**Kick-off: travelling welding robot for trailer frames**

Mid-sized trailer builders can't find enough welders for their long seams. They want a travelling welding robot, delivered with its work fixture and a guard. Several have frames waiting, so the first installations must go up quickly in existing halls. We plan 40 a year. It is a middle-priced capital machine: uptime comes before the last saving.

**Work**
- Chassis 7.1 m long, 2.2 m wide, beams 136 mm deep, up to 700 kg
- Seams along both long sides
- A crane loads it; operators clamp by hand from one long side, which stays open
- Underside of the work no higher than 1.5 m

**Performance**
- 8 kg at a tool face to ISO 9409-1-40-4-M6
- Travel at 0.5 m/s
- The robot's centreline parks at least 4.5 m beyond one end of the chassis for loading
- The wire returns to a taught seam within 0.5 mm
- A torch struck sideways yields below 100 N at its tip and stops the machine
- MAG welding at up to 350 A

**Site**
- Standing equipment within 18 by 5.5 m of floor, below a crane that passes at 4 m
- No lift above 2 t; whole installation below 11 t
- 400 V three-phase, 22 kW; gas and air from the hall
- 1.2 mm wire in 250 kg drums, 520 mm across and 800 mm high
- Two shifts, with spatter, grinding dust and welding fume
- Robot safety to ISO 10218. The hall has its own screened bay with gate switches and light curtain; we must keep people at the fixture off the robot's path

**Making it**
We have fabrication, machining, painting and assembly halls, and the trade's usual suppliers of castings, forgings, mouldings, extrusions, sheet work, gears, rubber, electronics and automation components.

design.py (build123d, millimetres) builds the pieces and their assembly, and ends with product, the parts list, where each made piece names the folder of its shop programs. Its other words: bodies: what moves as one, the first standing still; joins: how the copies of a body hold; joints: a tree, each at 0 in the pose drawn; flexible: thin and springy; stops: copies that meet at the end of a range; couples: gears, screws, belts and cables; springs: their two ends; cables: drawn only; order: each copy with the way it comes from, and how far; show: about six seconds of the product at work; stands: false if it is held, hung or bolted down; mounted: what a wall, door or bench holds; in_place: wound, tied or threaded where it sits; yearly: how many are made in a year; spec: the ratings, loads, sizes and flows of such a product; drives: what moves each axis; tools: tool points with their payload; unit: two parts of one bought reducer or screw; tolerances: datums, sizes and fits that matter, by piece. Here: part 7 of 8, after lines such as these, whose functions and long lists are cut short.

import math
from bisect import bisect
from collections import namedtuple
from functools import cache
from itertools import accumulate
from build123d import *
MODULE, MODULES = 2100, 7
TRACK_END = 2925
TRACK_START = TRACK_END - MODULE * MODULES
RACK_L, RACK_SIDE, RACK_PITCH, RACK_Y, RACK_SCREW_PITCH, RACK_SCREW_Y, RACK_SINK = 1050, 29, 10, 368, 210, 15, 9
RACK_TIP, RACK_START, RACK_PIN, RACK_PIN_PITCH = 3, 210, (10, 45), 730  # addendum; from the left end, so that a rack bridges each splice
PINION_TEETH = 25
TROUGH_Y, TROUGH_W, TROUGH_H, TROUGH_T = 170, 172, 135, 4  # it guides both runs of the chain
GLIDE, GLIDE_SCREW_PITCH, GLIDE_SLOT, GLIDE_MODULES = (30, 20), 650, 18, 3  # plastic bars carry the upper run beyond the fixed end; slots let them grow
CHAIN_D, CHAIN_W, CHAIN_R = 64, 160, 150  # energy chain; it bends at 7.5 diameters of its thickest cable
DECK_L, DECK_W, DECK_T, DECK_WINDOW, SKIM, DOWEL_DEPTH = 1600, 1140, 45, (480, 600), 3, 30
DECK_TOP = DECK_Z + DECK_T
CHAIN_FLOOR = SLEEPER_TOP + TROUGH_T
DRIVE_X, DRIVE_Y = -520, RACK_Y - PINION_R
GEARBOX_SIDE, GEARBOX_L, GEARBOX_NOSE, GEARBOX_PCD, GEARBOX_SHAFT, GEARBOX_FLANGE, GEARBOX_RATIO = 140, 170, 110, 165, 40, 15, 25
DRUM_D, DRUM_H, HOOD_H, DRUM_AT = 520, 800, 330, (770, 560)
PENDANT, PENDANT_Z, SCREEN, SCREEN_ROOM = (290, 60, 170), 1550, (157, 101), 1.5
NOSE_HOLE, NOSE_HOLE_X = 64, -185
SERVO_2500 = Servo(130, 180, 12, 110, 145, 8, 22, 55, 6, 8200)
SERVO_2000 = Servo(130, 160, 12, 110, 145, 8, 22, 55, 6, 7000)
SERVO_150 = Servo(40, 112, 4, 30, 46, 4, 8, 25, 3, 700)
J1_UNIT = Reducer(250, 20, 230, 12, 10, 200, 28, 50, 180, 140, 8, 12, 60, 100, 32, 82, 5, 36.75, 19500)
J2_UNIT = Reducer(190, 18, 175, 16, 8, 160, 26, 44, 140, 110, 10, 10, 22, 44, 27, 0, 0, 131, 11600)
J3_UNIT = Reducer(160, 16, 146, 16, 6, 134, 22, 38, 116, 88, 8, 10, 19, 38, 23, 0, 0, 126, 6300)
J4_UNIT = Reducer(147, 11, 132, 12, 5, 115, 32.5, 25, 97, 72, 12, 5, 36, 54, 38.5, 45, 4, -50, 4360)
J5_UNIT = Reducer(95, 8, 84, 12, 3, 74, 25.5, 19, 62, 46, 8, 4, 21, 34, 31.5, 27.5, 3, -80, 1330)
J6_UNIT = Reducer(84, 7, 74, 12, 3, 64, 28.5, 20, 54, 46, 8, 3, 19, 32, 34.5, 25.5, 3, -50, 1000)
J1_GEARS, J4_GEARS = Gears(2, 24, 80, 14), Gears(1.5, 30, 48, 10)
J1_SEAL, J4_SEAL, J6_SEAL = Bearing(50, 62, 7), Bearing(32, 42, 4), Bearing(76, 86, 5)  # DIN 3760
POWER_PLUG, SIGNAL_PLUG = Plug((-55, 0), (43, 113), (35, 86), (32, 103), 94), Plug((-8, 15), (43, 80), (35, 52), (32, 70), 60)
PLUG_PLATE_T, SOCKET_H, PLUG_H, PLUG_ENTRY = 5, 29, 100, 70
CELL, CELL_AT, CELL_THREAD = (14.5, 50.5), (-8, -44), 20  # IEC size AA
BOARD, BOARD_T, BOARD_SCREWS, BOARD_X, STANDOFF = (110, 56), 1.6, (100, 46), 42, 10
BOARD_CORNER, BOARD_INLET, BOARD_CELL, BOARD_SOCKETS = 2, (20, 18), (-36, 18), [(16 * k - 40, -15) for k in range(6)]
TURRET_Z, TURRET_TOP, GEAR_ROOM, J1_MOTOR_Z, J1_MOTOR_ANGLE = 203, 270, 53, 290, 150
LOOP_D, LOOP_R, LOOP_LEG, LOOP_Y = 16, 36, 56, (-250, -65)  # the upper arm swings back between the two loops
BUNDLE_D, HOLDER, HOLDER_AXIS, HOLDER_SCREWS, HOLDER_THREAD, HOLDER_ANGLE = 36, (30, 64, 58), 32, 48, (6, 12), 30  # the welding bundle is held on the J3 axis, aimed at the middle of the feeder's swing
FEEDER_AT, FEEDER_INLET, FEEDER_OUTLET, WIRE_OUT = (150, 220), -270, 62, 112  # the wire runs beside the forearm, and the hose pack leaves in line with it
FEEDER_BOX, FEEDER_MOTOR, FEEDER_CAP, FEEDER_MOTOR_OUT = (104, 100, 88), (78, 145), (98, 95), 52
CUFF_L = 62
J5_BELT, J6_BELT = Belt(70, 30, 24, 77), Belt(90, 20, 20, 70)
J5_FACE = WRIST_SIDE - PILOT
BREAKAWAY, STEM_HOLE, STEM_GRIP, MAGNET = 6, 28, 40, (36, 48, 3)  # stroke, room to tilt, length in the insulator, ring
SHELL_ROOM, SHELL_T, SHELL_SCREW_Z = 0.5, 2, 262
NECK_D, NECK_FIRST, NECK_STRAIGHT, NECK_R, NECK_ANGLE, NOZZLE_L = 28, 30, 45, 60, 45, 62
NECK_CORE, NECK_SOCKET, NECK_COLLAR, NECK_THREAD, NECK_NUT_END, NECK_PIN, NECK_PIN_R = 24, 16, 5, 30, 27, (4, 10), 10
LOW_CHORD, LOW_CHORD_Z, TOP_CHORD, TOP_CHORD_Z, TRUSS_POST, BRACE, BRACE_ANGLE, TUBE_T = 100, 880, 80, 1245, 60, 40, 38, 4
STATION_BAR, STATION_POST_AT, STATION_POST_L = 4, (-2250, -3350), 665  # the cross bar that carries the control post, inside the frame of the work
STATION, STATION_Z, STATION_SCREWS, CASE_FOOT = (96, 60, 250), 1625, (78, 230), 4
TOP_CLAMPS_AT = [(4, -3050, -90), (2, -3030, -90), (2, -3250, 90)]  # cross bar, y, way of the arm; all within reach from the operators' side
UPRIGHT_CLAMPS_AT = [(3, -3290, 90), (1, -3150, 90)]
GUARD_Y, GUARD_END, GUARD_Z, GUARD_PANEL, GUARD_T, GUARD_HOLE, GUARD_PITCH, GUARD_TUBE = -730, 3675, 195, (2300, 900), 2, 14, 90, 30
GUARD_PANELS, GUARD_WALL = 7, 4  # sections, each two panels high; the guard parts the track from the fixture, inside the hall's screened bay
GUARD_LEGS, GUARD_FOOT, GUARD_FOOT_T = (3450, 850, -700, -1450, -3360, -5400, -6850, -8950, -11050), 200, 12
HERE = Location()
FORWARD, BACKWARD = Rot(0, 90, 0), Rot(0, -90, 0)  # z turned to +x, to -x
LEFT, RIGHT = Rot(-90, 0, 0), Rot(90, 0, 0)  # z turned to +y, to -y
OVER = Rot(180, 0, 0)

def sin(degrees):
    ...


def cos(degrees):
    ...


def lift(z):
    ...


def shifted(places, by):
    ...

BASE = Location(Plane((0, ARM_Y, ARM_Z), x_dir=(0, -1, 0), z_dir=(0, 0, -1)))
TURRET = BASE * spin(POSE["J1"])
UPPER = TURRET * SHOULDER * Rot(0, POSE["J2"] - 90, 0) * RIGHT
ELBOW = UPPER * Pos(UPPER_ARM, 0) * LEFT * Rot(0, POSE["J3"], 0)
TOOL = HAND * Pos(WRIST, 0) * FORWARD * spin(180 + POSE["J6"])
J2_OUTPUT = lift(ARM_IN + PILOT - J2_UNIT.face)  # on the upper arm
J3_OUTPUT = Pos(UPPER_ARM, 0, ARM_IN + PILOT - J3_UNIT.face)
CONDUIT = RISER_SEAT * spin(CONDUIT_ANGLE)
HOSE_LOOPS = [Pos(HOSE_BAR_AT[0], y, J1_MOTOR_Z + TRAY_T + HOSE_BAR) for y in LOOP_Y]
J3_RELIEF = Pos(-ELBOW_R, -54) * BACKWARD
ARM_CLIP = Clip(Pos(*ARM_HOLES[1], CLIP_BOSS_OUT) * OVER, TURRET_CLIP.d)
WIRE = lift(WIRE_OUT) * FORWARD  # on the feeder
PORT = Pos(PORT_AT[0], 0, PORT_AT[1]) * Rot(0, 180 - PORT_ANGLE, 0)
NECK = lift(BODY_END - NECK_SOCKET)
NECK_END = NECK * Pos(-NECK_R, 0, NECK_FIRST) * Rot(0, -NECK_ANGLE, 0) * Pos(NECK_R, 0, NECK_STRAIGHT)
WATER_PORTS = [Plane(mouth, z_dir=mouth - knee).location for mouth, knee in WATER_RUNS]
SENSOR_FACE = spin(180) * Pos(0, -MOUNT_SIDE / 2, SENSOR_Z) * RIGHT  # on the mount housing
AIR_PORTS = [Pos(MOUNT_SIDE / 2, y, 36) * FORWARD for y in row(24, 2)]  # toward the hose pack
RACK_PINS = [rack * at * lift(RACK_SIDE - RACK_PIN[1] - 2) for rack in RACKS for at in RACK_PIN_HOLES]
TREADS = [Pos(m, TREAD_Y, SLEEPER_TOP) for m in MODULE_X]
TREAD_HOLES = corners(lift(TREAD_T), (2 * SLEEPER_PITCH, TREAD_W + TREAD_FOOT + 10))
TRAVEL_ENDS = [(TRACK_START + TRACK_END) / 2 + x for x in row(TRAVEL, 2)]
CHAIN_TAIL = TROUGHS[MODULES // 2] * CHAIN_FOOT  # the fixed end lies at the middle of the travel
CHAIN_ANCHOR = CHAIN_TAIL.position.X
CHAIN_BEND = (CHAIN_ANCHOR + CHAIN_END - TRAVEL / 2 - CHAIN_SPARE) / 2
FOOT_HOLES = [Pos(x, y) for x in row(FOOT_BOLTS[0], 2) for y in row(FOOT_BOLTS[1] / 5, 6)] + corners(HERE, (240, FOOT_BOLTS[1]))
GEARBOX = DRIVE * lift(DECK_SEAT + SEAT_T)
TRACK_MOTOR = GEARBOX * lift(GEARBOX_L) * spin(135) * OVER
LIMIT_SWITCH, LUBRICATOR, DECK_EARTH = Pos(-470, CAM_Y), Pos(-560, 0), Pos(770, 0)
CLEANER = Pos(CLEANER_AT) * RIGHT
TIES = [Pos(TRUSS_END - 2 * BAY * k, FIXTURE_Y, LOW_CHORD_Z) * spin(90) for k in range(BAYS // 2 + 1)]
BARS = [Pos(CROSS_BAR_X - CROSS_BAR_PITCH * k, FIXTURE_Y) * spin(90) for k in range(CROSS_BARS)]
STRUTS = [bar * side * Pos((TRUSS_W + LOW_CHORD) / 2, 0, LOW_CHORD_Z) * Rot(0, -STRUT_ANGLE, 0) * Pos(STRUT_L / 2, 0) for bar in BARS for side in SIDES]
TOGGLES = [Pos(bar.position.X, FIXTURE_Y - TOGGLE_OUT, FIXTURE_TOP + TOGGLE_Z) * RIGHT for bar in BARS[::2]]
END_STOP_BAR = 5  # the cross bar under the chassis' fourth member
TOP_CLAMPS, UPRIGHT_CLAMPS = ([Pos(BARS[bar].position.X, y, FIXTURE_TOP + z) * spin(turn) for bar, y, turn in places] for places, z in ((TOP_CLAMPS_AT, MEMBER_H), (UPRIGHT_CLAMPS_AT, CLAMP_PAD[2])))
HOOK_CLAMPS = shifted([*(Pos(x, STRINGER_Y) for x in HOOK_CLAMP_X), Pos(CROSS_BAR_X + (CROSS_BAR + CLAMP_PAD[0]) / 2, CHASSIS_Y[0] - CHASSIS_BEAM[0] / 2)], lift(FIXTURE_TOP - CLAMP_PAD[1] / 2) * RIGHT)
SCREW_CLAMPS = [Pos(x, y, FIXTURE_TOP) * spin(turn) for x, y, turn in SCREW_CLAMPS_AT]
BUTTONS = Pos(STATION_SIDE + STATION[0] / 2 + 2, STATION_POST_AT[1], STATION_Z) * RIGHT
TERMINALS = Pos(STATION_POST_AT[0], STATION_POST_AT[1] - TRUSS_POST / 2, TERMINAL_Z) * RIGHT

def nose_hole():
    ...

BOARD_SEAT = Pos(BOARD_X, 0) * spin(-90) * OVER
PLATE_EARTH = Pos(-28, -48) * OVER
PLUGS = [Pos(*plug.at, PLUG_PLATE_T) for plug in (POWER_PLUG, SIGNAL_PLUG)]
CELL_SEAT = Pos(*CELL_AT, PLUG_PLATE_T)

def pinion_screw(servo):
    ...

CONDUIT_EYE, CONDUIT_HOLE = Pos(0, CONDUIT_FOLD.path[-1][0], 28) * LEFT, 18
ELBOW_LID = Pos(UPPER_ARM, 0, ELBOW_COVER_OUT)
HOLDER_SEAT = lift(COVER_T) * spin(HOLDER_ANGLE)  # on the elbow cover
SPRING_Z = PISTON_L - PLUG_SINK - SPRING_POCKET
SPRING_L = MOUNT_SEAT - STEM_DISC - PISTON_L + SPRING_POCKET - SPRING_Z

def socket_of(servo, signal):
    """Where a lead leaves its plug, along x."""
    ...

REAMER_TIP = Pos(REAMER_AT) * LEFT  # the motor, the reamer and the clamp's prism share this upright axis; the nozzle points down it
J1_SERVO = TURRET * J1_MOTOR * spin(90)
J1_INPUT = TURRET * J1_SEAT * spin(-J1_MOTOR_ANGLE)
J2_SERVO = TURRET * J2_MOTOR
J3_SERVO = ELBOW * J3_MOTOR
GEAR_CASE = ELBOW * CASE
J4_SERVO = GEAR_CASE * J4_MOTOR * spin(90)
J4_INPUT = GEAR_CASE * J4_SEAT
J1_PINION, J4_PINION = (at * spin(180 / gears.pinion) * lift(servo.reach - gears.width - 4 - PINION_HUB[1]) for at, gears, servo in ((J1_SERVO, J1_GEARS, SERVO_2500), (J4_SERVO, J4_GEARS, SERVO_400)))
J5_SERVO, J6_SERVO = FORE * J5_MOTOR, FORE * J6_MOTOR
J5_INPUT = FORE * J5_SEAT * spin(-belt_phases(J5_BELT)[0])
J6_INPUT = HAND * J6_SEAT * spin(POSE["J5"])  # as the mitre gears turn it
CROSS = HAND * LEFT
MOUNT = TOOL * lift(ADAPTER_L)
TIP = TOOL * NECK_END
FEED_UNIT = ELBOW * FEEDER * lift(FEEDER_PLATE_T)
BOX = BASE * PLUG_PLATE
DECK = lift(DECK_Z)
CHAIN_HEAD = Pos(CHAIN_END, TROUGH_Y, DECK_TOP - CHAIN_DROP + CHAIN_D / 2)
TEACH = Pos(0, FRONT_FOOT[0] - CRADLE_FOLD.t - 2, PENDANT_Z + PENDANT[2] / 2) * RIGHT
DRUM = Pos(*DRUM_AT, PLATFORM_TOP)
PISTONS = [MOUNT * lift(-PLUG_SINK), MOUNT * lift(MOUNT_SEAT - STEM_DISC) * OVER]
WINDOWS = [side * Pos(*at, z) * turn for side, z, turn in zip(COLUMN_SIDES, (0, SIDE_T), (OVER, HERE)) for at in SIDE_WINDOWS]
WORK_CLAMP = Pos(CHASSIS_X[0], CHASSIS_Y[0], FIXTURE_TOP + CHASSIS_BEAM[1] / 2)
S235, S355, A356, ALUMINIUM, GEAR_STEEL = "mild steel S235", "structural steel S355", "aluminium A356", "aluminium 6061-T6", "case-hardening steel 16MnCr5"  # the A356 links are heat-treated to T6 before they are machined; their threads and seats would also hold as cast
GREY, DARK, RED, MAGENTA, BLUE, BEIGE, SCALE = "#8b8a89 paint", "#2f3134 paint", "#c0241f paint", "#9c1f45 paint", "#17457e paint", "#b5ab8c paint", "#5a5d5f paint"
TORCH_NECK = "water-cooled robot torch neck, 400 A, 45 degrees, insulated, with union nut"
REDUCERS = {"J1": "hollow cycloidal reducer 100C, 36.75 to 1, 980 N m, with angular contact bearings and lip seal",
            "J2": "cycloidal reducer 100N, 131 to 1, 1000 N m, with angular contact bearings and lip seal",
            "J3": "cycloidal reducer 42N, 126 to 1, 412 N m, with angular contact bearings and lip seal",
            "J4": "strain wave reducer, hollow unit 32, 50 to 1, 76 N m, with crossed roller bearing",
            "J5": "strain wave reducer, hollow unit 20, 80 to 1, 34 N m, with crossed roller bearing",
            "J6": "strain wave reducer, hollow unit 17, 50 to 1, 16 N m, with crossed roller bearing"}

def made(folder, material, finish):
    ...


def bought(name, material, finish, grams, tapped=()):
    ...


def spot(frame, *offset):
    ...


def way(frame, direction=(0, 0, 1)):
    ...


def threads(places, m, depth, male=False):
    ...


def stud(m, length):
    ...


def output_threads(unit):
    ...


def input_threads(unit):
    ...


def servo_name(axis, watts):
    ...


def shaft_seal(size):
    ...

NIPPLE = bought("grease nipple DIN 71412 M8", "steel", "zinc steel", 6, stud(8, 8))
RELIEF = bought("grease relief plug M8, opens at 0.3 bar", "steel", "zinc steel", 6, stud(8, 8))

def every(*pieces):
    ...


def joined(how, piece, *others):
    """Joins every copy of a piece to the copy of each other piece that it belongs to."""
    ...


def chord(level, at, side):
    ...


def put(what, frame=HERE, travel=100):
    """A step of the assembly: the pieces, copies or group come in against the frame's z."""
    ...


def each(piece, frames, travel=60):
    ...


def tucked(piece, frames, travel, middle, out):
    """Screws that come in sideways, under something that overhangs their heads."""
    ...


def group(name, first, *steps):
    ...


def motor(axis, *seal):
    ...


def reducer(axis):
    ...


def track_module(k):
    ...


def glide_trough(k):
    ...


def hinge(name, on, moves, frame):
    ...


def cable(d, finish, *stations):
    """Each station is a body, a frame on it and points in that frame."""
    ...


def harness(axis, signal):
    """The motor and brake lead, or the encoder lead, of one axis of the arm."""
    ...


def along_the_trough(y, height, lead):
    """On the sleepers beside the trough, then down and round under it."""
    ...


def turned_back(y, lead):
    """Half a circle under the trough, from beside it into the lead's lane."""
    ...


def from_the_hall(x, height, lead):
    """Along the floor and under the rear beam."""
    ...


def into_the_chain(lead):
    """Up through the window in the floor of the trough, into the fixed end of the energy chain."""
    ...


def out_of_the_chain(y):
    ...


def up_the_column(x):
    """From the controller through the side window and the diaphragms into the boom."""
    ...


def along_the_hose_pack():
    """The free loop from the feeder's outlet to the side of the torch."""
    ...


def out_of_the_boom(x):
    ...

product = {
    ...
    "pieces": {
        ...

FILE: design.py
        "J5 reducer input": bought(REDUCERS["J5"], "alloy steel", "bright steel", 0.11 * J5_UNIT.grams, input_threads(J5_UNIT)),
        "J5 case screw": {"bought": "ISO4762 M3x14"},
        "J5 output screw": {"bought": "ISO4762 M4x16"},
        "Motor plate": made("motor_plate", S235, "zinc steel"),
        "Motor plate screw": {"bought": "ISO4762 M4x10"},
        "J5 motor stator": bought(servo_name("J5", 150), "steel", "black paint", 0.55 * SERVO_150.grams),
        "J5 motor rotor": bought(servo_name("J5", 150), "steel", "bright steel", 0.22 * SERVO_150.grams),
        "J5 motor brake": bought(servo_name("J5", 150), "steel", "#2a2b2e paint", 0.18 * SERVO_150.grams),
        "J5 motor encoder": bought(servo_name("J5", 150), "aluminium", RED, 0.05 * SERVO_150.grams),
        "J5 motor screw": {"bought": "ISO4762 M4x8"},
        "J5 motor pulley": bought(f"timing pulley HTD 5M, {J5_BELT.driver} teeth, 9 mm belt, bore 8, keyway", "aluminium", "aluminium", 50),
        "J5 belt": {**bought(f"timing belt HTD 5M, 9 wide, endless, {J5_BELT.teeth} teeth", "rubber", "black rubber", 12), "flexible": True},
        "J6 motor stator": bought(servo_name("J6", 150), "steel", "black paint", 0.55 * SERVO_150.grams),
        "J6 motor rotor": bought(servo_name("J6", 150), "steel", "bright steel", 0.22 * SERVO_150.grams),
        "J6 motor brake": bought(servo_name("J6", 150), "steel", "#2a2b2e paint", 0.18 * SERVO_150.grams),
        "J6 motor encoder": bought(servo_name("J6", 150), "aluminium", RED, 0.05 * SERVO_150.grams),
        "J6 motor screw": {"bought": "ISO4762 M4x8"},
        "J6 motor pulley": bought(f"timing pulley HTD 5M, {J6_BELT.driver} teeth, 9 mm belt, bore 8, keyway", "aluminium", "aluminium", 50),
        "J6 belt": {**bought(f"timing belt HTD 5M, 9 wide, endless, {J6_BELT.teeth} teeth", "rubber", "black rubber", 16), "flexible": True},
        "J5 pulley": made("j5_pulley", ALUMINIUM, "aluminium"),
        "J5 pulley screw": {"bought": "ISO4762 M3x10"},
        "Cover gasket": made("cover_gasket", "rubber NBR", "black rubber"),
        "Side cover": made("side_cover", A356, RED),
        "Side cover screw": {"bought": "ISO4762 M4x16"},
        "Cross shaft": made("cross_shaft", "steel C45", "bright steel"),
        "Cross front bearing inner ring": bought("ball bearing 6901-2RS", "steel", "steel", 4),  # the seals of both cross bearings keep the mitre gears' grease off the belt
        "Cross front bearing outer ring": bought("ball bearing 6901-2RS", "steel", "steel", 7),
        "Cross rear bearing inner ring": bought("ball bearing 6801-2RS", "steel", "steel", 2),
        "Cross rear bearing outer ring": bought("ball bearing 6801-2RS", "steel", "steel", 4),
        "J6 pulley": made("j6_pulley", ALUMINIUM, "aluminium"),
        "Pulley pin": {"bought": "ISO2338 3x24"},
        "Cross mitre gear": bought("mitre bevel gear, module 1, 20 teeth, hardened teeth, bore 6, pin hole", "steel", "blackened steel", 14),
        "Cross gear pin": {"bought": "ISO2338 2x14"},
        "J6 mitre gear": bought("mitre bevel gear, module 1, 20 teeth, hardened teeth, bore 6, pin hole", "steel", "blackened steel", 14),
        "J6 gear pin": {"bought": "ISO2338 2x14"},
        "J6 shaft": made("j6_shaft", "steel C45", "bright steel"),
        "J6 bearing inner ring": {"bought": "BEARING 608"},
        "J6 bearing outer ring": {"bought": "BEARING 608"},
        "Wrist body": made("wrist_body", A356, RED),
        "Wrist trunnion": made("wrist_trunnion", ALUMINIUM, "aluminium"),
        "Trunnion screw": {"bought": "ISO4762 M4x30"},
        "Fork bearing inner ring": bought("ball bearing 6815-2RS", "steel", "steel", 60),
        "Fork bearing outer ring": bought("ball bearing 6815-2RS", "steel", "steel", 90),
        "J6 grease nipple": NIPPLE,
        "J6 relief plug": RELIEF,
        "J6 reducer case": bought(REDUCERS["J6"], "alloy steel", "grey steel", 0.59 * J6_UNIT.grams),
        "J6 output bearing": bought(REDUCERS["J6"], "bearing steel", "ground steel", 0.06 * J6_UNIT.grams),
        "J6 reducer output": bought(REDUCERS["J6"], "alloy steel", "bright steel", 0.24 * J6_UNIT.grams, output_threads(J6_UNIT)),
        "J6 reducer input": bought(REDUCERS["J6"], "alloy steel", "bright steel", 0.11 * J6_UNIT.grams, input_threads(J6_UNIT)),
        "J6 case screw": {"bought": "ISO4762 M3x14"},
        "J6 output screw": {"bought": "ISO4762 M3x14"},
        "J6 shaft screw": {"bought": "ISO4762 M3x10"},
        "J6 lip seal": shaft_seal(J6_SEAL),
        "Tool flange": made("tool_flange", "steel C45", "blackened steel"),
        "Flange pin": {"bought": "ISO2338 6x14"},
        "Torch adapter": made("torch_adapter", ALUMINIUM, "black paint"),
        "Adapter screw": {"bought": "ISO4762 M6x20"},
        "Band clamp": bought("worm-drive band clip 80 to 100", "stainless steel", "stainless steel", 30),
        "Mount housing": made("mount_housing", ALUMINIUM, MAGENTA),
        "Mount screw": {"bought": "ISO4762 M5x60"},
        "End plug": made("piston", ALUMINIUM, "aluminium"),
        "Plug seal": {"bought": "ORING 45x3"},
        "Piston": made("piston", ALUMINIUM, "aluminium"),
        "Piston seal": {"bought": "ORING 45x3"},
        "Piston magnet": bought("bonded ferrite ring magnet 48 x 36 x 3", "ferrite", "black plastic", 9),
        "Piston spring": made("piston_spring", "spring steel", "blackened steel"),
        "Torch stem": made("torch_stem", "steel C45", "blackened steel"),
        "Seat ball": {"bought": "BALL 8"},
        "Stem pin": {"bought": "ISO2338 4x16"},
        "Collision sensor": bought("flat magnetic position sensor 24 V, two channels, taught switching point", "PBT", "black plastic", 20),
        "Sensor cover": made("sensor_cover", "aluminium 5052-H32", "black paint"),
        "Sensor cover screw": {"bought": "ISO7380 M4x8"},
        "Air fitting": bought("push-in fitting M5 for 4 mm tube", "brass", "chrome", 5, stud(5, 4)),
        "Torch insulator": made("torch_insulator", "phenolic laminate", MAGENTA),
        "Insulator pin": {"bought": "ISO2338 6x45"},
        "Insulator screw": {"bought": "ISO4762 M4x20"},
        "Torch body": made("torch_body", "brass CC754S", "brass"),
        "Torch shell": made("torch_shell", "PA12", MAGENTA),
        "Shell screw": bought("insulating pan head screw M5 x 8", "PA6-GF30", "light grey plastic", 1, stud(5, 8)),
        "Neck seal": {"bought": "ORING 8x1.5"},
        "Water seal": {"bought": "ORING 3x1.5"},
        "Water nipple": bought("hose nipple M6 with sealing coat, for 4 mm hose", "brass", "brass", 4, stud(6, 7)),
        "Neck pin": {"bought": "ISO2338 4x10"},
        "Hose cuff": bought("hose pack connection M16 for the torch, 350 A", "brass", "black plastic", 160, stud(16, 12)),
        "Swan neck": bought(TORCH_NECK, "copper", "copper", 390, threads([NECK.inverse() * NECK_END], 16, 16)),
        "Neck jacket": bought(TORCH_NECK, "stainless steel", "black paint", 75),
        "Neck nut": bought(TORCH_NECK, "brass", "black plastic", 45, threads([lift(NECK_SOCKET + SHELL_T + 1)], NECK_THREAD, NECK_SOCKET + SHELL_T - NECK_COLLAR - 1.5, True)),
        "Nozzle insulator": bought("insulating bush for a push-on gas nozzle", "ceramic", "white plastic", 6),
        "Gas diffuser": bought("gas diffuser M16", "brass", "brass", 60, stud(16, 12) + threads([lift(34)], 6, 10)),
        "Contact tip": bought("contact tip M6 for 1.2 mm wire", "copper", "copper", 11, threads([lift(34)], 6, 8, True)),
        "Gas nozzle": bought("push-on gas nozzle, conical", "copper", "copper", 65),
    },
    "bodies": {
        "track": [],
        "carriage": every("Guide block", "Deck", "Block screw", "Drive seat", "Seat washer", "Seat screw", "Push block", "Push block screw", "Mesh screw", "Gearbox case", "Gearbox screw",
            "Track motor stator", "Track motor brake", "Track motor encoder", "Track motor screw", "Limit switch", "Limit switch screw", "Lubricator", "Lubricator screw",
            "Chain arm", "Chain arm screw", "Deck earth lug", "Deck earth screw", "Column foot", "Column bolt", "Column dowel", "Post side", "Slope side", "Boom side",
            "Post diaphragm", "Knee diaphragm", "Lower diaphragm", "Upper diaphragm", "Neck diaphragm", "Boom diaphragm", "Outer skin", "Inner skin", "Window edging", "Boom edging",
            "Nose grommet", "Head top", "Head cheek", "Head web", "Arm plate", "Pendant cradle", "Cradle cheek", "Pendant", "Pendant screen", "Cleaner shelf", "Cleaner frame",
            "Cleaner clamp", "Cleaner motor", "Spray bottle", "Wire cutter", "Cleaner screw", "Bearer", "Bearer bolt", "Right platform", "Left platform", "Drum stop", "Transformer",
            "Controller", "Axis cabinet", "Cooler", "Cabinet screw", "Stack screw", "Wire drum", "Drum hood", "Base", "Base bolt", "Base dowel", "Connector plate",
            "Connector plate screw", "Base connector", "Connector screw", "Arm earth lug", "Arm earth screw", "Standoff", "Battery board", "Board screw", "J1 cable tube",
            "Cable tube screw", "J1 stop buffer", "J1 reducer output", "J1 output screw", "Moving chain bracket", "Moving bracket screw", "Head bolt", "Signal connector",
            "Base plug", "Signal plug", "Cell holder", "Cell holder nut", "Cell holder cap", "Backup cell", "Clamp cylinder", "Spray head", "Cutter cylinder", "Cleaner block screw",
            "Base cable clip", "Base clip screw"),
        "reamer": every("Cleaner reamer"),
        "track pinion": every("Gearbox output", "Track pinion", "Pinion washer", "Pinion screw"),
        "track rotor": every("Gearbox input", "Track motor rotor"),
        "turret": every("Turret", "J1 reducer case", "J1 output bearing", "J1 case screw", "J1 motor stator", "J1 motor brake", "J1 motor encoder", "J1 motor screw", "J1 lip seal",
            "Hose arm", "J1 grease nipple", "Hose arm screw", "J2 reducer case", "J2 output bearing", "J2 case screw", "J2 motor stator", "J2 motor brake", "J2 motor encoder",
            "J2 motor screw", "J2 lip seal", "J1 motor seal", "J1 relief plug", "J2 relief plug", "Conduit bracket", "Grommet", "Conduit screw", "Hose bar", "Hose loop",
            "Turret cable clip", "Turret clip screw"),
        "J1 input": every("J1 reducer input", "J1 wheel", "J1 wheel screw"),
        "J1 rotor": every("J1 motor rotor", "J1 pinion", "J1 pinion screw"),
        "upper arm": every("J2 reducer output", "J2 output screw", "Upper arm", "Grease nipple", "Shoulder cover", "Elbow cover", "Hub cover screw", "Arm bumper",
            "J3 reducer output", "J3 output screw", "Hub dowel", "J2 load ring", "J3 load ring", "Bundle holder", "Holder screw with thread lock", "Arm cable clip", "Arm clip screw"),
        "J2 rotor": every("J2 reducer input", "J2 motor rotor"),
        "elbow": every("Elbow housing", "J3 reducer case", "J3 output bearing", "J3 case screw", "J3 motor stator", "J3 motor brake", "J3 motor encoder", "J3 motor screw",
            "J3 lip seal", "Gear case", "Gear case screw", "Gear case dowel", "J4 reducer case", "J4 output bearing", "J4 case screw", "J4 motor stator", "J4 motor brake",
            "J4 motor encoder", "J4 motor screw", "J4 lip seal", "Feeder plate", "Feeder washer", "Feeder plate screw", "Feeder drive", "Feeder rolls", "Feeder screw",
            "Feeder cuff", "J3 relief plug", "J4 motor seal", "J4 grease nipple", "J4 relief plug", "Rear cover", "Rear grommet", "Rear cover screw", "Feeder motor",
            "Feeder encoder", "Wire straightener", "Roll block screw"),
        "J3 rotor": every("J3 reducer input", "J3 motor rotor"),
        "forearm": every("J4 reducer output", "J4 output screw", "Forearm hub", "J4 cable tube", "Forearm", "Tube screw", "J5 reducer case", "J5 output bearing", "J5 case screw",
            "Motor plate", "Motor plate screw", "J5 motor stator", "J5 motor brake", "J5 motor encoder", "J5 motor screw", "J5 belt", "J6 motor stator", "J6 motor brake",
            "J6 motor encoder", "J6 motor screw", "J6 belt", "Cover gasket", "Side cover", "Side cover screw", "Fork bearing outer ring"),
        "J4 input": every("J4 reducer input", "J4 wheel", "J4 wheel screw"),
        "J4 rotor": every("J4 motor rotor", "J4 pinion", "J4 pinion screw"),
        "wrist": every("J5 reducer output", "J5 output screw", "Cross front bearing outer ring", "J6 bearing outer ring", "Wrist body", "J6 reducer case", "J6 output bearing",
            "J6 case screw", "J6 lip seal", "J6 grease nipple", "J6 relief plug", "Wrist trunnion", "Trunnion screw", "Fork bearing inner ring", "Cross rear bearing outer ring"),
        "J5 input": every("J5 reducer input", "J5 pulley", "J5 pulley screw"),
        "J5 rotor": every("J5 motor rotor", "J5 motor pulley"),
        "J6 rotor": every("J6 motor rotor", "J6 motor pulley"),
        "cross shaft": every("Cross shaft", "Cross front bearing inner ring", "Cross rear bearing inner ring", "J6 pulley", "Pulley pin", "Cross mitre gear", "Cross gear pin"),
        "torch": every("J6 reducer output", "J6 output screw", "Tool flange", "Flange pin", "Torch adapter", "Adapter screw", "Band clamp", "Mount housing", "Mount screw",
            "End plug", "Plug seal", "Piston spring", "Stem pin", "Collision sensor", "Sensor cover", "Sensor cover screw", "Air fitting", "Seat ball"),
        "J6 input": every("J6 reducer input", "J6 shaft", "J6 shaft screw", "J6 mitre gear", "J6 gear pin", "J6 bearing inner ring"),
        "gun": every("Piston", "Piston seal", "Piston magnet", "Torch stem", "Torch insulator", "Insulator pin", "Insulator screw", "Torch body", "Torch shell", "Shell screw",
            "Neck seal", "Water seal", "Water nipple", "Neck pin", "Hose cuff", "Swan neck", "Neck jacket", "Neck nut", "Nozzle insulator", "Gas diffuser", "Contact tip",
            "Gas nozzle"),
    },
    "joins": [
        # Every screw on the carriage and the arm takes thread locker, which also seals the tapped holes that open into grease; reducer and motor seats take liquid gasket.
        # MAG fillet welds; the diaphragms' tabs are plug-welded in their slots
        *[[sleeper, f"Track beam-{k // 3 * 2 + side}", "weld"] for k, sleeper in enumerate(every("Sleeper")) for side in (1, 2)],
        *joined("weld", "Track beam", "Joint flange"),
        *[[strip, f"Track beam-{2 * k + side}", "weld"] for side, piece in ((1, "Rail strip"), (2, "Rack strip")) for k, strip in enumerate(every(piece))],
        ["Limit cam-1", f"Track beam-{2 * MODULES}", "weld"], ["Limit cam-2", "Track beam-2", "weld"],
        *[[dowel, f"Joint flange-{k // 2 * 2 + 6}", "press"] for k, dowel in enumerate(every("Joint dowel"))],
        *[[dowel, f"Rack strip-{int((TRACK_END - at.position.X) // MODULE) + 1}", "press"] for dowel, at in zip(every("Rack pin"), RACK_PINS)],
        *[[f"{piece}-{k + 1}", bar, "weld"] for piece in ("Clamp bracket", "Work stop") for k, bar in enumerate(every("Cross bar")[::2])],
        [every("Work stop")[-1], every("Cross bar")[END_STOP_BAR], "weld"],
        *joined("weld", "Pedestal plate", "Pedestal hood", "Pedestal side"), *joined("weld", "Pedestal hood", "Pedestal side"),
        *joined("weld", "Truss spine", "Pedestal hood"), *[[f"Truss spine-{k // 2 + 1}", tie, "weld"] for k, tie in enumerate(every("Truss tie")[:2] + every("Truss tie")[-2:])],
        *[[f"{piece} chord-{k}", f"{piece} chord-{k + 1}", "weld"] for piece in ("Lower", "Top") for k in (1, 3)],
        *[[tie, chord("Lower", at, side), "weld"] for tie, at in zip(every("Truss tie"), TIES) for side in (0, 1)],
        *[[bar, chord("Top", at, side), "weld"] for bar, at in zip(every("Cross bar"), BARS) for side in (0, 1)],
        *joined("weld", "Lower chord", "Truss post", "Truss brace"), *joined("weld", "Top chord", "Truss post", "Truss brace"), *joined("weld", "Cross bar", "Strut"),
        *[[strut, chord("Lower", STRUTS[k], k % 2), "weld"] for k, strut in enumerate(every("Strut"))],
        ["Station arm-1", every("Cross bar")[STATION_BAR], "weld"], *joined("weld", "Station post", "Station arm", "Station hood"),
        *[[riser, every("Cross bar")[bar], "weld"] for riser, (bar, _, _) in zip(every("Clamp riser"), TOP_CLAMPS_AT)],
        *[[pad, under, "weld"] for pad, under in zip(every("Clamp pad"), [*every("Clamp riser"), *(every("Cross bar")[bar] for bar, _, _ in UPRIGHT_CLAMPS_AT),
                                                                          *(chord("Top", at, 0) for at in HOOK_CLAMPS[:-1]), "Cross bar-1"])],
        *joined("weld", "Guard foot", "Guard leg"),
        *[[leg, panel, "weld"] for leg, x in zip(every("Guard leg"), GUARD_LEGS) for panel in every("Guard panel")[(GUARD_END - x) // GUARD_PANEL[0] * 2:][:2]],
        *[[f"Guard panel-{2 * k + 2}", f"Guard rail-{3 * k + 2}", "weld"] for k in range(GUARD_PANELS)],
        *joined("weld", "Guard panel", "Guard rail"),  # each section of the guard is a weldment of its own
        *joined("weld", "Post side", "Column foot", "Post diaphragm", "Knee diaphragm", "Slope side", "Outer skin", "Inner skin"),
        *joined("weld", "Slope side", "Lower diaphragm", "Upper diaphragm", "Boom side", "Outer skin", "Inner skin"),
        *joined("weld", "Boom side", "Neck diaphragm", "Boom diaphragm", "Outer skin", "Inner skin", "Head top"),
        *joined("weld", "Inner skin", "Column foot", "Head top", "Pendant cradle"), *joined("weld", "Outer skin", "Column foot", "Cleaner shelf"),
        *joined("weld", "Pendant cradle", "Cradle cheek"), *joined("weld", "Right platform", "Drum stop"), *joined("weld", "Hose bar", "Hose arm", "Hose loop"),
        *joined("weld", "Head top", "Head cheek", "Head web"), *joined("weld", "Arm plate", "Head cheek", "Head web"),
        *[[bearer, "Right platform-1" if k < 2 else "Left platform-1", "weld"] for k, bearer in enumerate(every("Bearer"))],
        *joined("press", "Column dowel", "Deck"), *joined("press", "Base dowel", "Arm plate"), *joined("press", "Gear case dowel", "Elbow housing"),
        *joined("press", "Flange pin", "Tool flange"), *joined("press", "Stem pin", "Mount housing"),
        *joined("press", "Track pinion", "Gearbox output"),
        *joined("press", "Track motor rotor", "Gearbox input"), *joined("press", "J2 motor rotor", "J2 reducer input"), *joined("press", "J3 motor rotor", "J3 reducer input"),  # keyed push fits with no interference
        *joined("press", "J5 motor pulley", "J5 motor rotor"), *joined("press", "J6 motor pulley", "J6 motor rotor"),
        *joined("press", "Turret", "J1 lip seal"), *joined("press", "J4 lip seal", "Gear case"), *joined("press", "J6 lip seal", "Wrist body"),
        *joined("press", "J4 cable tube", "Forearm hub"),
        *joined("press", "J6 pulley", "Cross shaft"), *joined("press", "Pulley pin", "Cross shaft", "J6 pulley"),
        *joined("press", "Cross shaft", "Cross front bearing inner ring", "Cross rear bearing inner ring"), *joined("press", "Cross gear pin", "Cross shaft", "Cross mitre gear"),
        *joined("press", "J6 shaft", "J6 bearing inner ring"), *joined("press", "J6 gear pin", "J6 shaft", "J6 mitre gear"),
        *joined("glue", "Wrist body", "J6 bearing outer ring"), *joined("glue", "Fork bearing outer ring", "Forearm"),  # retaining compound
        *joined("glue", "Wrist trunnion", "Cross front bearing outer ring", "Cross rear bearing outer ring", "Fork bearing inner ring"),
        *joined("glue", "Torch insulator", "Torch body"), *joined("glue", "Piston magnet", "Piston"),  # epoxy
        *joined("press", "Seat ball", "Mount housing"), *joined("press", "Insulator pin", "Torch stem", "Torch insulator"), *joined("press", "Neck pin", "Torch body"),
        *joined("press", "Nozzle insulator", "Gas diffuser", "Gas nozzle"),  # the nozzle pulls off a spring ring by hand
        *joined("clamp", "Band clamp", "Torch adapter"), *joined("clamp", "Chassis", "Work clamp", "Screw clamp"),
        *joined("snap", "Grommet", "Conduit bracket"), *joined("snap", "Nose grommet", "Outer skin"), ["Trough edging-1", every("Chain trough")[MODULES // 2], "snap"],
        *joined("snap", "Window edging", "Post side"), *joined("snap", "Boom edging", "Inner skin"), *joined("snap", "Rear grommet", "Rear cover"),
        *joined("rests", "Wire drum", "Right platform"), *joined("rests", "Drum hood", "Wire drum"), *joined("rests", "Pendant", "Pendant cradle"), *joined("rests", "Chassis", "Cross bar"),
    ],
    "joints": [
        {"name": "track", "type": "slide", "on": "track", "moves": "carriage", "at": spot(DECK), "axis": [1, 0, 0], "range": TRAVEL_ENDS},
        hinge("reamer", "carriage", "reamer", CLEANER * REAMER_TIP * lift(-42)),
        hinge("J1", "carriage", "turret", BASE * lift(TURRET_Z)),
        hinge("J2", "turret", "upper arm", UPPER * J2_OUTPUT * OVER),
        hinge("J3", "upper arm", "elbow", UPPER * J3_OUTPUT * OVER),
        hinge("J4", "elbow", "forearm", J4_INPUT),
        hinge("J5", "forearm", "wrist", J5_INPUT),
        hinge("J6", "wrist", "torch", J6_INPUT),  # the arm's own range; with the outside hose pack, programs keep within about 200 degrees each way
        # Air at 5 bar and the spring seat the stem on its balls with 1140 N, which holds 11 N m across and 23 N m in twist.
        # Struck harder, it tips up to 5 degrees or rides up its cones, and trips the sensor; only its straight lift is a joint
        {"name": "breakaway", "type": "slide", "on": "torch", "moves": "gun", "at": spot(PISTONS[1]), "axis": way(PISTONS[1]), "range": [0, BREAKAWAY]},
        *[hinge(shaft, on, shaft, frame) for shaft, on, frame in [
            ("track pinion", "carriage", GEARBOX), ("track rotor", "carriage", GEARBOX * lift(GEARBOX_L)), ("J1 input", "turret", J1_INPUT), ("J1 rotor", "turret", J1_SERVO),
            ("J2 rotor", "turret", J2_SERVO * OVER), ("J3 rotor", "elbow", J3_SERVO), ("J4 input", "elbow", J4_INPUT), ("J4 rotor", "elbow", J4_SERVO),
            ("J5 input", "forearm", J5_INPUT), ("J5 rotor", "forearm", J5_SERVO * OVER), ("J6 input", "wrist", J6_INPUT),
            ("cross shaft", "wrist", CROSS * lift(J5_FACE)), ("J6 rotor", "forearm", J6_SERVO)]],
    ],
    "stops": [{"joint": "track", "at": TRAVEL_ENDS[0], "between": ["Deck-1", "End buffer-1"]}, {"joint": "track", "at": TRAVEL_ENDS[1], "between": ["Deck-1", "End buffer-3"]},
              {"joint": "breakaway", "at": 0, "between": ["Torch stem-1", "Seat ball-1"]}, {"joint": "breakaway", "at": BREAKAWAY, "between": ["Torch insulator-1", "Mount housing-1"]}],
    "couples": [
        {"follows": "track pinion", "drive": "track", "ratio": 360 / (PINION_TEETH * RACK_PITCH), "between": ["Track pinion-1", f"Rack-{(DRIVE_X - TRACK_START - RACK_START) // RACK_L + 1}"], "unit": True},
        {"follows": "track rotor", "drive": "track pinion", "ratio": GEARBOX_RATIO, "between": ["Gearbox input-1", "Gearbox output-1"], "unit": True},
        *[{"follows": shaft, "drive": shaft[:2], "ratio": unit.ratio, "between": [f"{shaft[:2]} reducer input-1", f"{shaft[:2]} reducer output-1"], "unit": True}
          for shaft, unit in [("J1 input", J1_UNIT), ("J2 rotor", J2_UNIT), ("J3 rotor", J3_UNIT), ("J4 input", J4_UNIT), ("J5 input", J5_UNIT), ("J6 input", J6_UNIT)]],
        {"follows": "J1 rotor", "drive": "J1 input", "ratio": -J1_GEARS.wheel / J1_GEARS.pinion, "between": ["J1 pinion-1", "J1 wheel-1"]},
        {"follows": "J4 rotor", "drive": "J4 input", "ratio": -J4_GEARS.wheel / J4_GEARS.pinion, "between": ["J4 pinion-1", "J4 wheel-1"]},
        {"follows": "J5 rotor", "drive": "J5 input", "between": ["J5 motor pulley-1", "J5 pulley-1"], "belt": "J5 belt-1"},
        {"follows": "cross shaft", "drive": "J6 input", "ratio": -1, "between": ["Cross mitre gear-1", "J6 mitre gear-1"]},
        {"follows": "J6 rotor", "drive": "cross shaft", "between": ["J6 motor pulley-1", "J6 pulley-1"], "belt": "J6 belt-1"},  # the turn that J5 adds through the cross shaft is left to the controller
    ],
    "drives": [  # rated: the servo's torque at 3000 rpm times the ratio, less the gears' losses: J1 7.96 x 122.5 x 0.8, J2 9.55 x 131 x 0.8
        {"joint": "track", "by": motor("Track")[:2], "rated": 3800, "peak": 9000, "speed": 500, "brake": True},
        {"joint": "J1", "by": motor("J1")[:2], "rated": 780, "peak": 2200, "speed": 195, "brake": True},
        {"joint": "J2", "by": motor("J2")[:2], "rated": 1000, "peak": 2500, "speed": 197, "brake": True},
        {"joint": "J3", "by": motor("J3")[:2], "rated": 340, "peak": 1000, "speed": 205, "brake": True},
        {"joint": "J4", "by": motor("J4")[:2], "rated": 68, "peak": 200, "speed": 385, "brake": True},
        {"joint": "J5", "by": motor("J5")[:2], "rated": 33, "peak": 74, "speed": 375, "brake": True},
        {"joint": "J6", "by": motor("J6")[:2], "rated": 16, "peak": 34, "speed": 624, "brake": True, "with": "J5"},
        {"joint": "reamer", "by": ["Cleaner motor-1", "Cleaner reamer-1"], "rated": 4, "peak": 8, "speed": 3900},  # air motor, 650 rpm at 6 bar
    ],
    "tools": [{"on": "Tool flange-1", "at": spot(TOOL), "payload_kg": 8}],
    "springs": [{"copy": "Piston spring-1", "from": ["torch", spot(MOUNT, 0, 0, SPRING_Z)], "to": ["gun", spot(MOUNT, 0, 0, SPRING_Z + SPRING_L)]}],
    # Rails: 400 V three-phase 36 A from the hall, through the energy chain, to the transformer; 200 V three-phase 64 A from it to the controller;
    #   in the controller 280 V DC for seven servo drivers, 24 V 10 A for brakes, valves and sensors, 5 V 2 A for encoders, 42 V 4 A for the feeder, 350 A at 32 V for the arc.
    # Track motor and brake (35 A peak): driver 7, 14 mm lead; its encoder: 7 mm lead.
    # J1 to J6 motors and brakes (35, 40, 20, 8, 4 and 4 A peak): drivers 1 to 6 and six brake outputs, 26 mm trunk, base connector, 9 and 5 mm harness leads.
    # J1 to J6 encoders: serial inputs, 18 mm trunk, signal connector, battery board, 4 mm harness leads.
    #   Their turn counters take 70 uA: from the 5 V rail while it is on, else at 3.4 V from a 3.6 V 2.6 Ah cell, which lasts four years and is changed from outside.
    # Pendant and station stop buttons, limit switch, collision sensor, the bay's gate switches and light curtain: two channels of the safety board, which opens the drive contactors, drops the brakes and ends the arc.
    # Feeder, cooler with its fan, lubricator, valves and torch cleaner: outputs of the welding and input/output boards, each by its own lead.
    # Arc: inverter, 36 mm bundle, insulated feeder, hose pack, torch body, neck, tip, wire, work, return clamp, 70 mm2 lead, energy chain, inverter.
    # Earth: from the hall to the track and the transformer, from there to the deck's own screw, and through the motor trunk to the arm's.
    "cables": [
        cable(CHAIN_D, "black plastic", ("track", Pos(CHAIN_BEND, TROUGH_Y, CHAIN_FLOOR + CHAIN_D / 2), (CHAIN_ANCHOR - CHAIN_BEND, 0, 0), (150, 0, 0), (30, 0, 0),
                                         *((-CHAIN_R * sin(a), 0, CHAIN_R * (1 - cos(a))) for a in range(0, 181, 30)), (30, 0, 2 * CHAIN_R), (150, 0, 2 * CHAIN_R)),
              ("carriage", CHAIN_HEAD, (-150, 0, 0), (0, 0, 0))),
        cable(20, "black rubber", *from_the_hall(420, 12, "mains")),  # mains and earth from the hall's isolator, 4 x 10 mm2
        cable(8, "yellow rubber", *from_the_hall(450, 6, "gates")),  # gate switches and light curtain of the hall's bay
        cable(20, "blue rubber", *from_the_hall(480, 12, "gas")),  # twin hose for gas and air from the hall
        cable(7, "green plastic", ("track", TREADS[MODULES // 2] * TREAD_HOLES[3], (8, 0, 3)),
              ("track", CHAIN_TAIL, (-20, -108, 18), (60, -93, 15), (130, -93, -5), (220, -108, -50)), turned_back(-125, "earth"), into_the_chain("earth")),  # earth of the track
        cable(20, "black rubber", out_of_the_chain(0), ("carriage", HERE, (1120, 100, 760), (1130, 100, 900), (1020, 100, 960))),  # mains and earth
        cable(10, "yellow rubber", out_of_the_chain(-18), ("carriage", HERE, (1120, 75, 760), (1150, 75, 1000), (1110, 90, 1560), (1020, 90, 1640))),  # safety lines to the controller
        cable(7, "green plastic", ("carriage", HERE, (1020, 0, 860), (1090, 0, 830), (1090, 0, 750), (900, 0, 640)), ("carriage", DECK_EARTH * lift(DECK_TOP), (45, 0, 10), (7, 0, 2))),  # earth of the carriage
        cable(4, "green plastic", ("carriage", BOX * PLUGS[0], (0, -30, -24), (3, -36, -44)), ("carriage", BOX * PLATE_EARTH, (-10, 0, 28), (-5, 0, 2))),  # earth of the arm
        cable(20, "blue rubber", ("carriage", CHAIN_HEAD, (0, 0, 0), (35, -50, 5), (20, -140, 5), (-150, -230, 5)), ("carriage", HERE, (-400, -90, 500), (-780, -90, 500), (-900, -90, 600), (-1080, -90, 720), (-1070, -90, 880), (-815, -90, 930))),  # gas and air to the valves
        cable(18, "black rubber", ("track", WORK_CLAMP, (-36, 0, 0), (-90, 0, -10), (-130, 0, -120), (-100, 0, -300), (130, 40, -1150), (170, 110, -1360)),
              ("track", Pos(-5310, 0, 11), (0, -3350, 0), (0, -3250, 0), (0, -3150, 0), (0, -100, 0), (0, 0, 0), (0, 200, 25), (10, 315, 110)), *along_the_trough(320, 10, "return")),  # welding return
        cable(18, "black rubber", out_of_the_chain(-35), ("carriage", HERE, (1120, 50, 760), (1130, 40, 1000), (1110, 40, 1560), (1020, 40, 1640))),  # welding return to the inverter
        cable(8, "black rubber", ("track", BUTTONS * Pos(0, -STATION[2] / 2), (0, 0, 30), (0, -25, 28), (-10, -40, -10), (-42, 0, -30), (-42, 100, -30)),
              ("track", TERMINALS * Pos(40, 0), (0, -100, -64), (0, -50, -35), (0, -45, 0))),  # control panel to its terminal box
        cable(8, "black rubber", ("track", TERMINALS, (40, 0, 0), (40, 0, -45), (15, -50, -70), (10, -130, -66), (10, -440, -66), (40, -530, -68), (150, -550, -90)),
              ("track", Pos(-2072, 0, 1320), (0, -3220, 0), (0, -3130, 0), (-3, -3050, -10)),
              ("track", Pos(0, -2968, TOP_CHORD_Z), (-2140, -6, 5), (-2240, 0, 0), (-2340, 0, 0), (-2460, 2, 0), (-2660, 2, 0), (-2760, 0, 0), (-2860, 0, 0), (-5100, 0, 0), (-5200, 0, 0), (-5330, -8, -60), (-5350, -14, -200), (-5350, -14, -400)),
              ("track", Pos(-5350, 0), (0, -2975, 600), (0, -2970, 160), (0, -2930, 40), (0, -2830, 8), (0, -2730, 6), (0, -2630, 6), (0, -100, 6), (0, 0, 6), (0, 200, 30), (0, 300, 130)),
              *along_the_trough(290, 5, "panel")),  # terminal box of the control panel, along the fixture
        cable(34, "black rubber", ("carriage", HERE, (1020, -200, 1250), (1110, -200, 1330), (1130, -200, 1520), (1100, -200, 1680), (1020, -200, 1750))),  # transformer to controller

        *[cable(d, "black rubber", ("carriage", HERE, (x, 250, 1620), (x - 60, 340, 1540), (330, 450, 1300), (-300, 460, 1100)), ("carriage", TRACK_MOTOR * socket_of(SERVO_2000, signal), (110, 60, -60), (50, 0, 0), (0, 0, 0)))
          for d, x, signal in ((14, 520, False), (7, 550, True))],  # track motor and encoder
        cable(16, "black rubber", ("carriage", HERE, (470, -60, 1600), (380, -60, 1450), (370, -60, 1030), (270, -60, 950), (-280, -60, 950), (-365, -60, 950))),  # auxiliary cabinet
        cable(9, "black rubber", ("carriage", HERE, (540, -300, 1620), (500, -380, 1540), (330, -430, 1300), (0, -430, 1200), (-190, -436, 1380)), ("carriage", TEACH * Pos(-PENDANT[0] / 2, -25, PENDANT[1] / 2), (-35, -25, 0), (0, 0, 0))),  # pendant
        cable(5, "black rubber", ("carriage", HERE, (-450, 100, 880), (-440, 180, 850), (-420, 560, 680), (-450, 595, 570), (-470, 570, 534), (-470, 535, 534))),  # limit switch
        cable(5, "black rubber", ("carriage", HERE, (-760, 100, 880), (-780, 175, 820), (-830, 175, 630), (-835, 120, 555), (-780, 30, 520), (-605, 0, 515))),  # lubricator
        cable(6, "white plastic", ("carriage", HERE, (-560, 45, 525), (-556, 80, 541), (-545, 160, 542), (-528, 245, 541), (DRIVE_X, 275, 535))),  # grease line
        cable(22, "black rubber", ("carriage", HERE, (-815, -250, 1450), (-890, -250, 1560), (-850, -230, 1725), (-600, -130, 1770), (-290, -35, 1790), (280, -35, 1775), (470, -35, 1740))),  # cooling water and cooler supply
        *[cable(d, "black rubber", up_the_column(x), out_of_the_boom(x), ("carriage", BOX * at * Pos(0, plug.hood / 2 + 20, PLUG_ENTRY), (0, 200, 30), (0, 70, 0), (0, 0, 0)))
          for d, x, at, plug in zip((26, 18), (60, 20), PLUGS, (POWER_PLUG, SIGNAL_PLUG))],  # trunks
        cable(8, "black rubber", ("carriage", BOX * PLUGS[1], (-8, 0, -24), (-8, 0, -50)), ("carriage", BOX * BOARD_SEAT * Pos(BOARD_INLET), (0, 18, 68), (0, -3, 45), (0, 0, STANDOFF + 8))),  # encoder connector to the board
        *[cable(1.5, colour, ("carriage", BOX * CELL_SEAT * Pos(0, y, 2 - CELL[1]), (0, 0, 0), (6, 0, -12)), ("carriage", BOX * BOARD_SEAT * Pos(BOARD_CELL), (-y, 4, 48), (-y, 0, STANDOFF + 8)))
          for colour, y in (("red plastic", 1), ("black plastic", -1))],  # cell to the board
        *[harness(axis, signal) for axis in range(1, 7) for signal in (False, True)],
        cable(BUNDLE_D, "black rubber", up_the_column(-60), out_of_the_boom(-60), ("carriage", HERE, (-130, -2085, 3010), (-265, -2240, 2850)),
              ("turret", TURRET, (-200, -255, 110), (-380, -170, 170), (-570, -80, 190), (-680, -40, 280), (-675, -55, 410), (-555, -125, 475), (-380, -210, 435)),  # the bight that J1 draws round the base
              ("turret", TURRET * HOSE_LOOPS[0], (0, 0, LOOP_LEG)), ("turret", TURRET, (-20, -290, 410)), ("upper arm", UPPER, (55, -10, 390), (275, -45, 440), (480, -100, 360), (610, -75, 228)),
              ("upper arm", UPPER * ELBOW_LID * HOLDER_SEAT * lift(HOLDER_AXIS), (-40, 0, 0), (0, 0, 0), (40, 0, 0)),
              ("elbow", ELBOW, (110, -196, -135), (240, -200, -130), (315, -200, -10), (290, -192, 170), (235, -170, 340), (190, -85, 450), (165, 40, 462)),
              ("elbow", FEED_UNIT, (0, -155, 30), (0, -80, 44), (0, -FEEDER_BOX[1] / 2, 44))),  # welding current, gas, water, air and feeder lead
        cable(16, "black rubber", up_the_column(-15), ("carriage", HERE, (-60, -1900, 3390), (-170, -2450, 3320), (NOSE_HOLE_X, -2630, 3359), (-185, -2720, 3340), (-165, -2775, 3265), (-115, -2765, 3225), (-75, -2745, 3255), (-70, -2738, 3289))),  # torch cleaner
        cable(6, "black rubber", up_the_column(-35), ("carriage", HERE, (-80, -1900, 3390), (-190, -2450, 3320), (NOSE_HOLE_X - 19, -2630, 3359), (-203, -2722, 3340), (-185, -2785, 3255), (-110, -2780, 3205), (-10, -2740, 3240)),
              ("carriage", CLEANER, (-105, -110, 8), (-100, -75, 5))),  # its valves and sensors
        cable(11, "#77787a plastic", ("carriage", DRUM, (0, 0, DRUM_H + HOOD_H), (-60, -40, DRUM_H + HOOD_H + 180)),
              ("carriage", HERE, (400, 250, 2080), (360, 30, 1970), (270, -10, 1960), (100, -40, 2160), (95, -230, 2410), (95, -720, 2980), (95, -1080, 3350), (95, -1760, 3380)), out_of_the_boom(92),
              ("carriage", HERE, (20, -2110, 3040), (-200, -2165, 2880), (-275, -2330, 2790)), ("turret", TURRET, (-215, -170, 150), (-370, -55, 190), (-530, 30, 205)),
              ("turret", TURRET, (-635, 78, 290), (-630, 80, 420), (-520, 35, 485), (-370, -35, 455)), ("turret", TURRET * HOSE_LOOPS[1], (0, 0, LOOP_LEG + 10)),
              ("turret", TURRET, (-110, -68, 450), (10, -72, 555), (125, -60, 602)), ("turret", TURRET * CONDUIT * CONDUIT_EYE, (0, 0, -60), (0, 0, 0), (0, 0, 60)), ("turret", TURRET, (370, 330, 560)),
              ("elbow", ELBOW, (230, 520, 290), (45, 580, 240), (-150, 500, 220), (-230, 340, 220), (-195, 235, 220)), ("elbow", FEED_UNIT * WIRE, (0, 0, FEEDER_INLET - 20), (0, 0, FEEDER_INLET))),  # wire conduit
        cable(30, "#26282b plastic", *along_the_hose_pack(), ("gun", TOOL * PORT, (0, 0, 110), (0, 0, CUFF_L))),  # hose pack: liner, current, gas, water, air and the sensor's lead
        *[cable(6, colour, ("gun", TOOL * PORT * Pos(0, 0, CUFF_L), (0, side * 10, 50), (2, side * 19, 15)), ("gun", TOOL * port, (0, 0, 42), (0, 0, 16)))
          for colour, side, port in zip(("blue rubber", "red rubber"), (-1, 1), WATER_PORTS)],  # water to the torch and back
        cable(4, "steel", ("gun", TOOL * PORT, (0, 0, CUFF_L), (0, 0, 0), (1, 0, -35), (2, 0, -58)), ("gun", TOOL * NECK, (5, 0, -13), (1.5, 0, 0), (-1, 0, 15), (0, 0, NECK_FIRST)), ("gun", TIP, (0, 0, -NECK_STRAIGHT), (0, 0, -12), (0, 0, 26))),  # wire liner
        cable(1.2, "copper", ("gun", TIP, (0, 0, 26), (0, 0, NOZZLE_L + 12))),  # welding wire
        *[cable(4, "black plastic", *along_the_hose_pack(), ("torch", MOUNT * port, (2, 0, 50), (0, 0, 25), (0, 0, 17))) for port in AIR_PORTS],  # air to the mount, and back to the pressure switch
        cable(3, "black rubber", *along_the_hose_pack(), ("torch", MOUNT * SENSOR_FACE, (-60, -22, 0), (-20, -18, 18), (-3, -18, 12), (0, -18, 0))),  # collision sensor
    ],
    "order": [
        {"put": every("Track anchor", "Pedestal anchor", "Guard anchor")}, put("Levelling plate"),
        *[step for k in range(MODULES) for step in track_module(k)],
        put("Levelling screw", HERE, 50), put("Track anchor nut", HERE, 50), put("Joint dowel", FORWARD), put("Joint bolt", FORWARD), put("Joint nut", BACKWARD),
        *[step for k in range(GLIDE_MODULES) for step in glide_trough(k)],
        put(every("Chain trough")[GLIDE_MODULES:], HERE, 400), put("Trough screw"), put("Trough edging", HERE, 200), put("Fixed chain bracket", HERE, 200), put("Fixed bracket screw"), put("Tread plate", HERE, 400), put("Tread screw"),
        *[put(every("Guide rail")[2 * k:2 * k + 2]) for k in range(MODULES - 1)], put("End rail"), put("Rail screw"),
        put(every("Rack")[::2]), put(every("Rack")[1::2]), put("Rack screw"), put("Rack pin"),
        put("Guide block", FORWARD, TRACK_END + DECK_L / 2),
        *[step for half, outward, inward in ((0, BACKWARD, FORWARD), (1, FORWARD, BACKWARD)) for step in (
            put(every("End stop")[2 * half:2 * half + 2], outward), put(every("End stop bolt")[8 * half:8 * half + 8], outward),
            put(every("End stop nut")[8 * half:8 * half + 8], inward), put(every("End buffer")[2 * half:2 * half + 2], inward))],
        group("chain arm", "Chain arm", put("Moving chain bracket", BACKWARD), put("Moving bracket screw", HERE, 30)),
        group("deck", "Deck", put(every("Limit switch", "Lubricator"), OVER), put(every("Limit switch screw", "Lubricator screw"), OVER), put("@chain arm", FORWARD, 150), put("Chain arm screw"),
              put("Deck earth lug"), put("Deck earth screw")),
        put("@deck", HERE, 300), put("Block screw"),
        group("track drive", "Drive seat", put(every("Gearbox case", "Gearbox output", "Gearbox input"), HERE, 200), put("Gearbox screw"), put("Track pinion", OVER),
              put("Pinion washer", OVER), put("Pinion screw", OVER), put(motor("Track")), put("Track motor screw")),
        put("@track drive", HERE, 200), put("Seat washer", HERE, 50), put("Seat screw", HERE, 50), put("Push block"), put("Push block screw"), put("Mesh screw", RIGHT),
        group("head", "Arm plate", put("Head web"), put("Head cheek", HERE, 400), put("Head top")),
        group("column", ["Post side-1"], put(["Slope side-1"], FORWARD), put(["Boom side-1"], FORWARD),
              put(every(*(f"{place} diaphragm" for place in ("Post", "Knee", "Lower", "Upper", "Neck", "Boom"))), FORWARD), put("Inner skin", FORWARD, 600), put("Outer skin", FORWARD, 600),
              put(["Post side-2", "Boom side-2"], FORWARD), put(["Slope side-2"], FORWARD), put("Column foot", OVER), put("@head", OVER), put("Head bolt", OVER), put(every("Pendant cradle", "Cleaner shelf"), RIGHT),
              put("Cradle cheek", RIGHT), *each("Window edging", WINDOWS), put("Boom edging", OVER), put("Nose grommet", nose_hole())),
        put("@column", HERE, 600), *tucked("Column bolt", FOOT_HOLES, 450, HERE, 500), put("Column dowel"),
        group("right platform", every("Bearer")[:2], put("Right platform"), put("Drum stop")), put("@right platform"),
        group("left platform", every("Bearer")[2:], put("Left platform")), put("@left platform"),
        *[{"put": every("Bearer bolt")[k:k + 4], "path": [[0, 0, 40], [side * 700, 0, 0]]} for k, side in ((0, 1), (4, -1))],
        put(every("Transformer", "Axis cabinet")), put("Cabinet screw", HERE, 40), put(every("Controller", "Cooler")), put("Stack screw", HERE, 40),
        put("Wire drum", HERE, 200), put("Drum hood"), put(every("Pendant", "Pendant screen")),
        put(every("Cleaner frame", "Cleaner clamp", "Clamp cylinder", "Cleaner motor", "Cleaner reamer", "Spray bottle", "Spray head", "Wire cutter", "Cutter cylinder"), RIGHT), put(every("Cleaner screw", "Cleaner block screw"), RIGHT),
        group("truss", "Truss tie", *each("Lower chord", [RIGHT, RIGHT, LEFT, LEFT]), put(every("Truss post", "Truss brace")), *each("Top chord", [HERE] * 4),
              put("Cross bar"), put("Strut", OVER, 200), put("Truss spine", OVER), put("Station arm", BACKWARD), put("Station post", BACKWARD), put("Station hood", FORWARD),
              put(every("Work stop", "Clamp bracket", "Clamp riser")), put("Clamp pad")),
        *[step for k in (1, 2) for step in (group(f"pedestal {k}", [f"Pedestal plate-{k}"], put([f"Pedestal hood-{2 * k - 1}"]), put([f"Pedestal hood-{2 * k}"]),
                                                   put(every("Pedestal side")[2 * k - 2:2 * k], HERE, 900)), put(f"@pedestal {k}"))],
        put("Pedestal nut", HERE, 60), put("@truss", HERE, 60), put(every("Button station", "Stop button", "Push button", "Selector"), RIGHT), put("Terminal box", RIGHT), put("Station screw", RIGHT),
        {"put": every("Chassis", "Chassis plate", "Chassis saddle", "Chassis gusset", "Chassis fork", "Chassis post", "Lashing loop"), "path": [[0, 0, 700], [0, -2700, 0]]},
        put("Work clamp", BACKWARD),  # in use the work is loaded last, with the arm raised and the clamps open
        *[step for k in range(1, len(TOGGLES) + 1) for step in (group(f"clamp {k}", [f"Toggle clamp-{k}", f"Toggle lever-{k}"], put([f"Clamp spindle-{k}"], LEFT)), put(f"@clamp {k}", RIGHT, 200))],
        *[put([f"{kind}-{k + 1}", f"{kind} grip-{k + 1}"], at) for kind, places in (("Top clamp", TOP_CLAMPS), ("Upright clamp", UPRIGHT_CLAMPS), ("Hook clamp", HOOK_CLAMPS), ("Screw clamp", shifted(SCREW_CLAMPS, FORWARD)))
          for k, at in enumerate(places)],
        put(every("Clamp screw")[:-4 * len(HOOK_CLAMPS)]), put(every("Clamp screw")[-4 * len(HOOK_CLAMPS):], RIGHT),
        {"put": every("Bar clamp", "Bar clamp spindle"), "path": [[-50, 0, 0], [0, -200, 0], [0, 0, 700], [0, -1200, 0]]},
        group("J1 gearing", reducer("J1"), put("J1 wheel", TURRET), put("J1 wheel screw", TURRET)),
        group("J1 motor", motor("J1", "J1 motor seal"), put("J1 pinion", J1_SERVO), put("J1 pinion screw", J1_PINION * pinion_screw(SERVO_2500))),
        group("hose bar", "Hose arm", put("Hose bar", BASE), put("Hose loop", BASE)),
        group("upper arm", "Upper arm", {"put": every("Arm cable clip"), "path": [[12 * v for v in way(UPPER, (0, 1, 0))], [-100 * v for v in way(UPPER)]]}, put("Arm clip screw", UPPER * ARM_CLIP.at)),
        group("elbow cover", "Elbow cover", put("Bundle holder", UPPER), put("Holder screw with thread lock", UPPER * OVER)),
        group("turret", "Turret", put("J1 lip seal", J1_INPUT), put("@J1 gearing", J1_INPUT), put("J1 case screw", J1_INPUT)),
        group("connector plate", "Connector plate", put(every("Base connector", "Signal connector", "Cell holder"), BOX), put("Connector screw", BOX, 130), put("Cell holder nut", BOX * OVER),
              put("Backup cell", BOX), put(every("Cell holder cap", "Base plug", "Signal plug"), BOX), put("Standoff", BOX * OVER), put("Battery board", BOX * OVER), put("Board screw", BOX * OVER),
              put("Arm earth lug", BOX * OVER), put("Arm earth screw", BOX * OVER)),
        group("elbow", "Elbow housing", put("Gear case dowel", GEAR_CASE), put(reducer("J3"), UPPER), put("J3 case screw", UPPER), put("J3 relief plug", ELBOW * J3_RELIEF),
              put(motor("J3", "J3 lip seal"), UPPER * OVER, 200), put("J3 motor screw", UPPER * OVER, 200)),
        group("J4 gearing", reducer("J4"), put("J4 wheel", GEAR_CASE * OVER), put("J4 wheel screw", GEAR_CASE * OVER)),
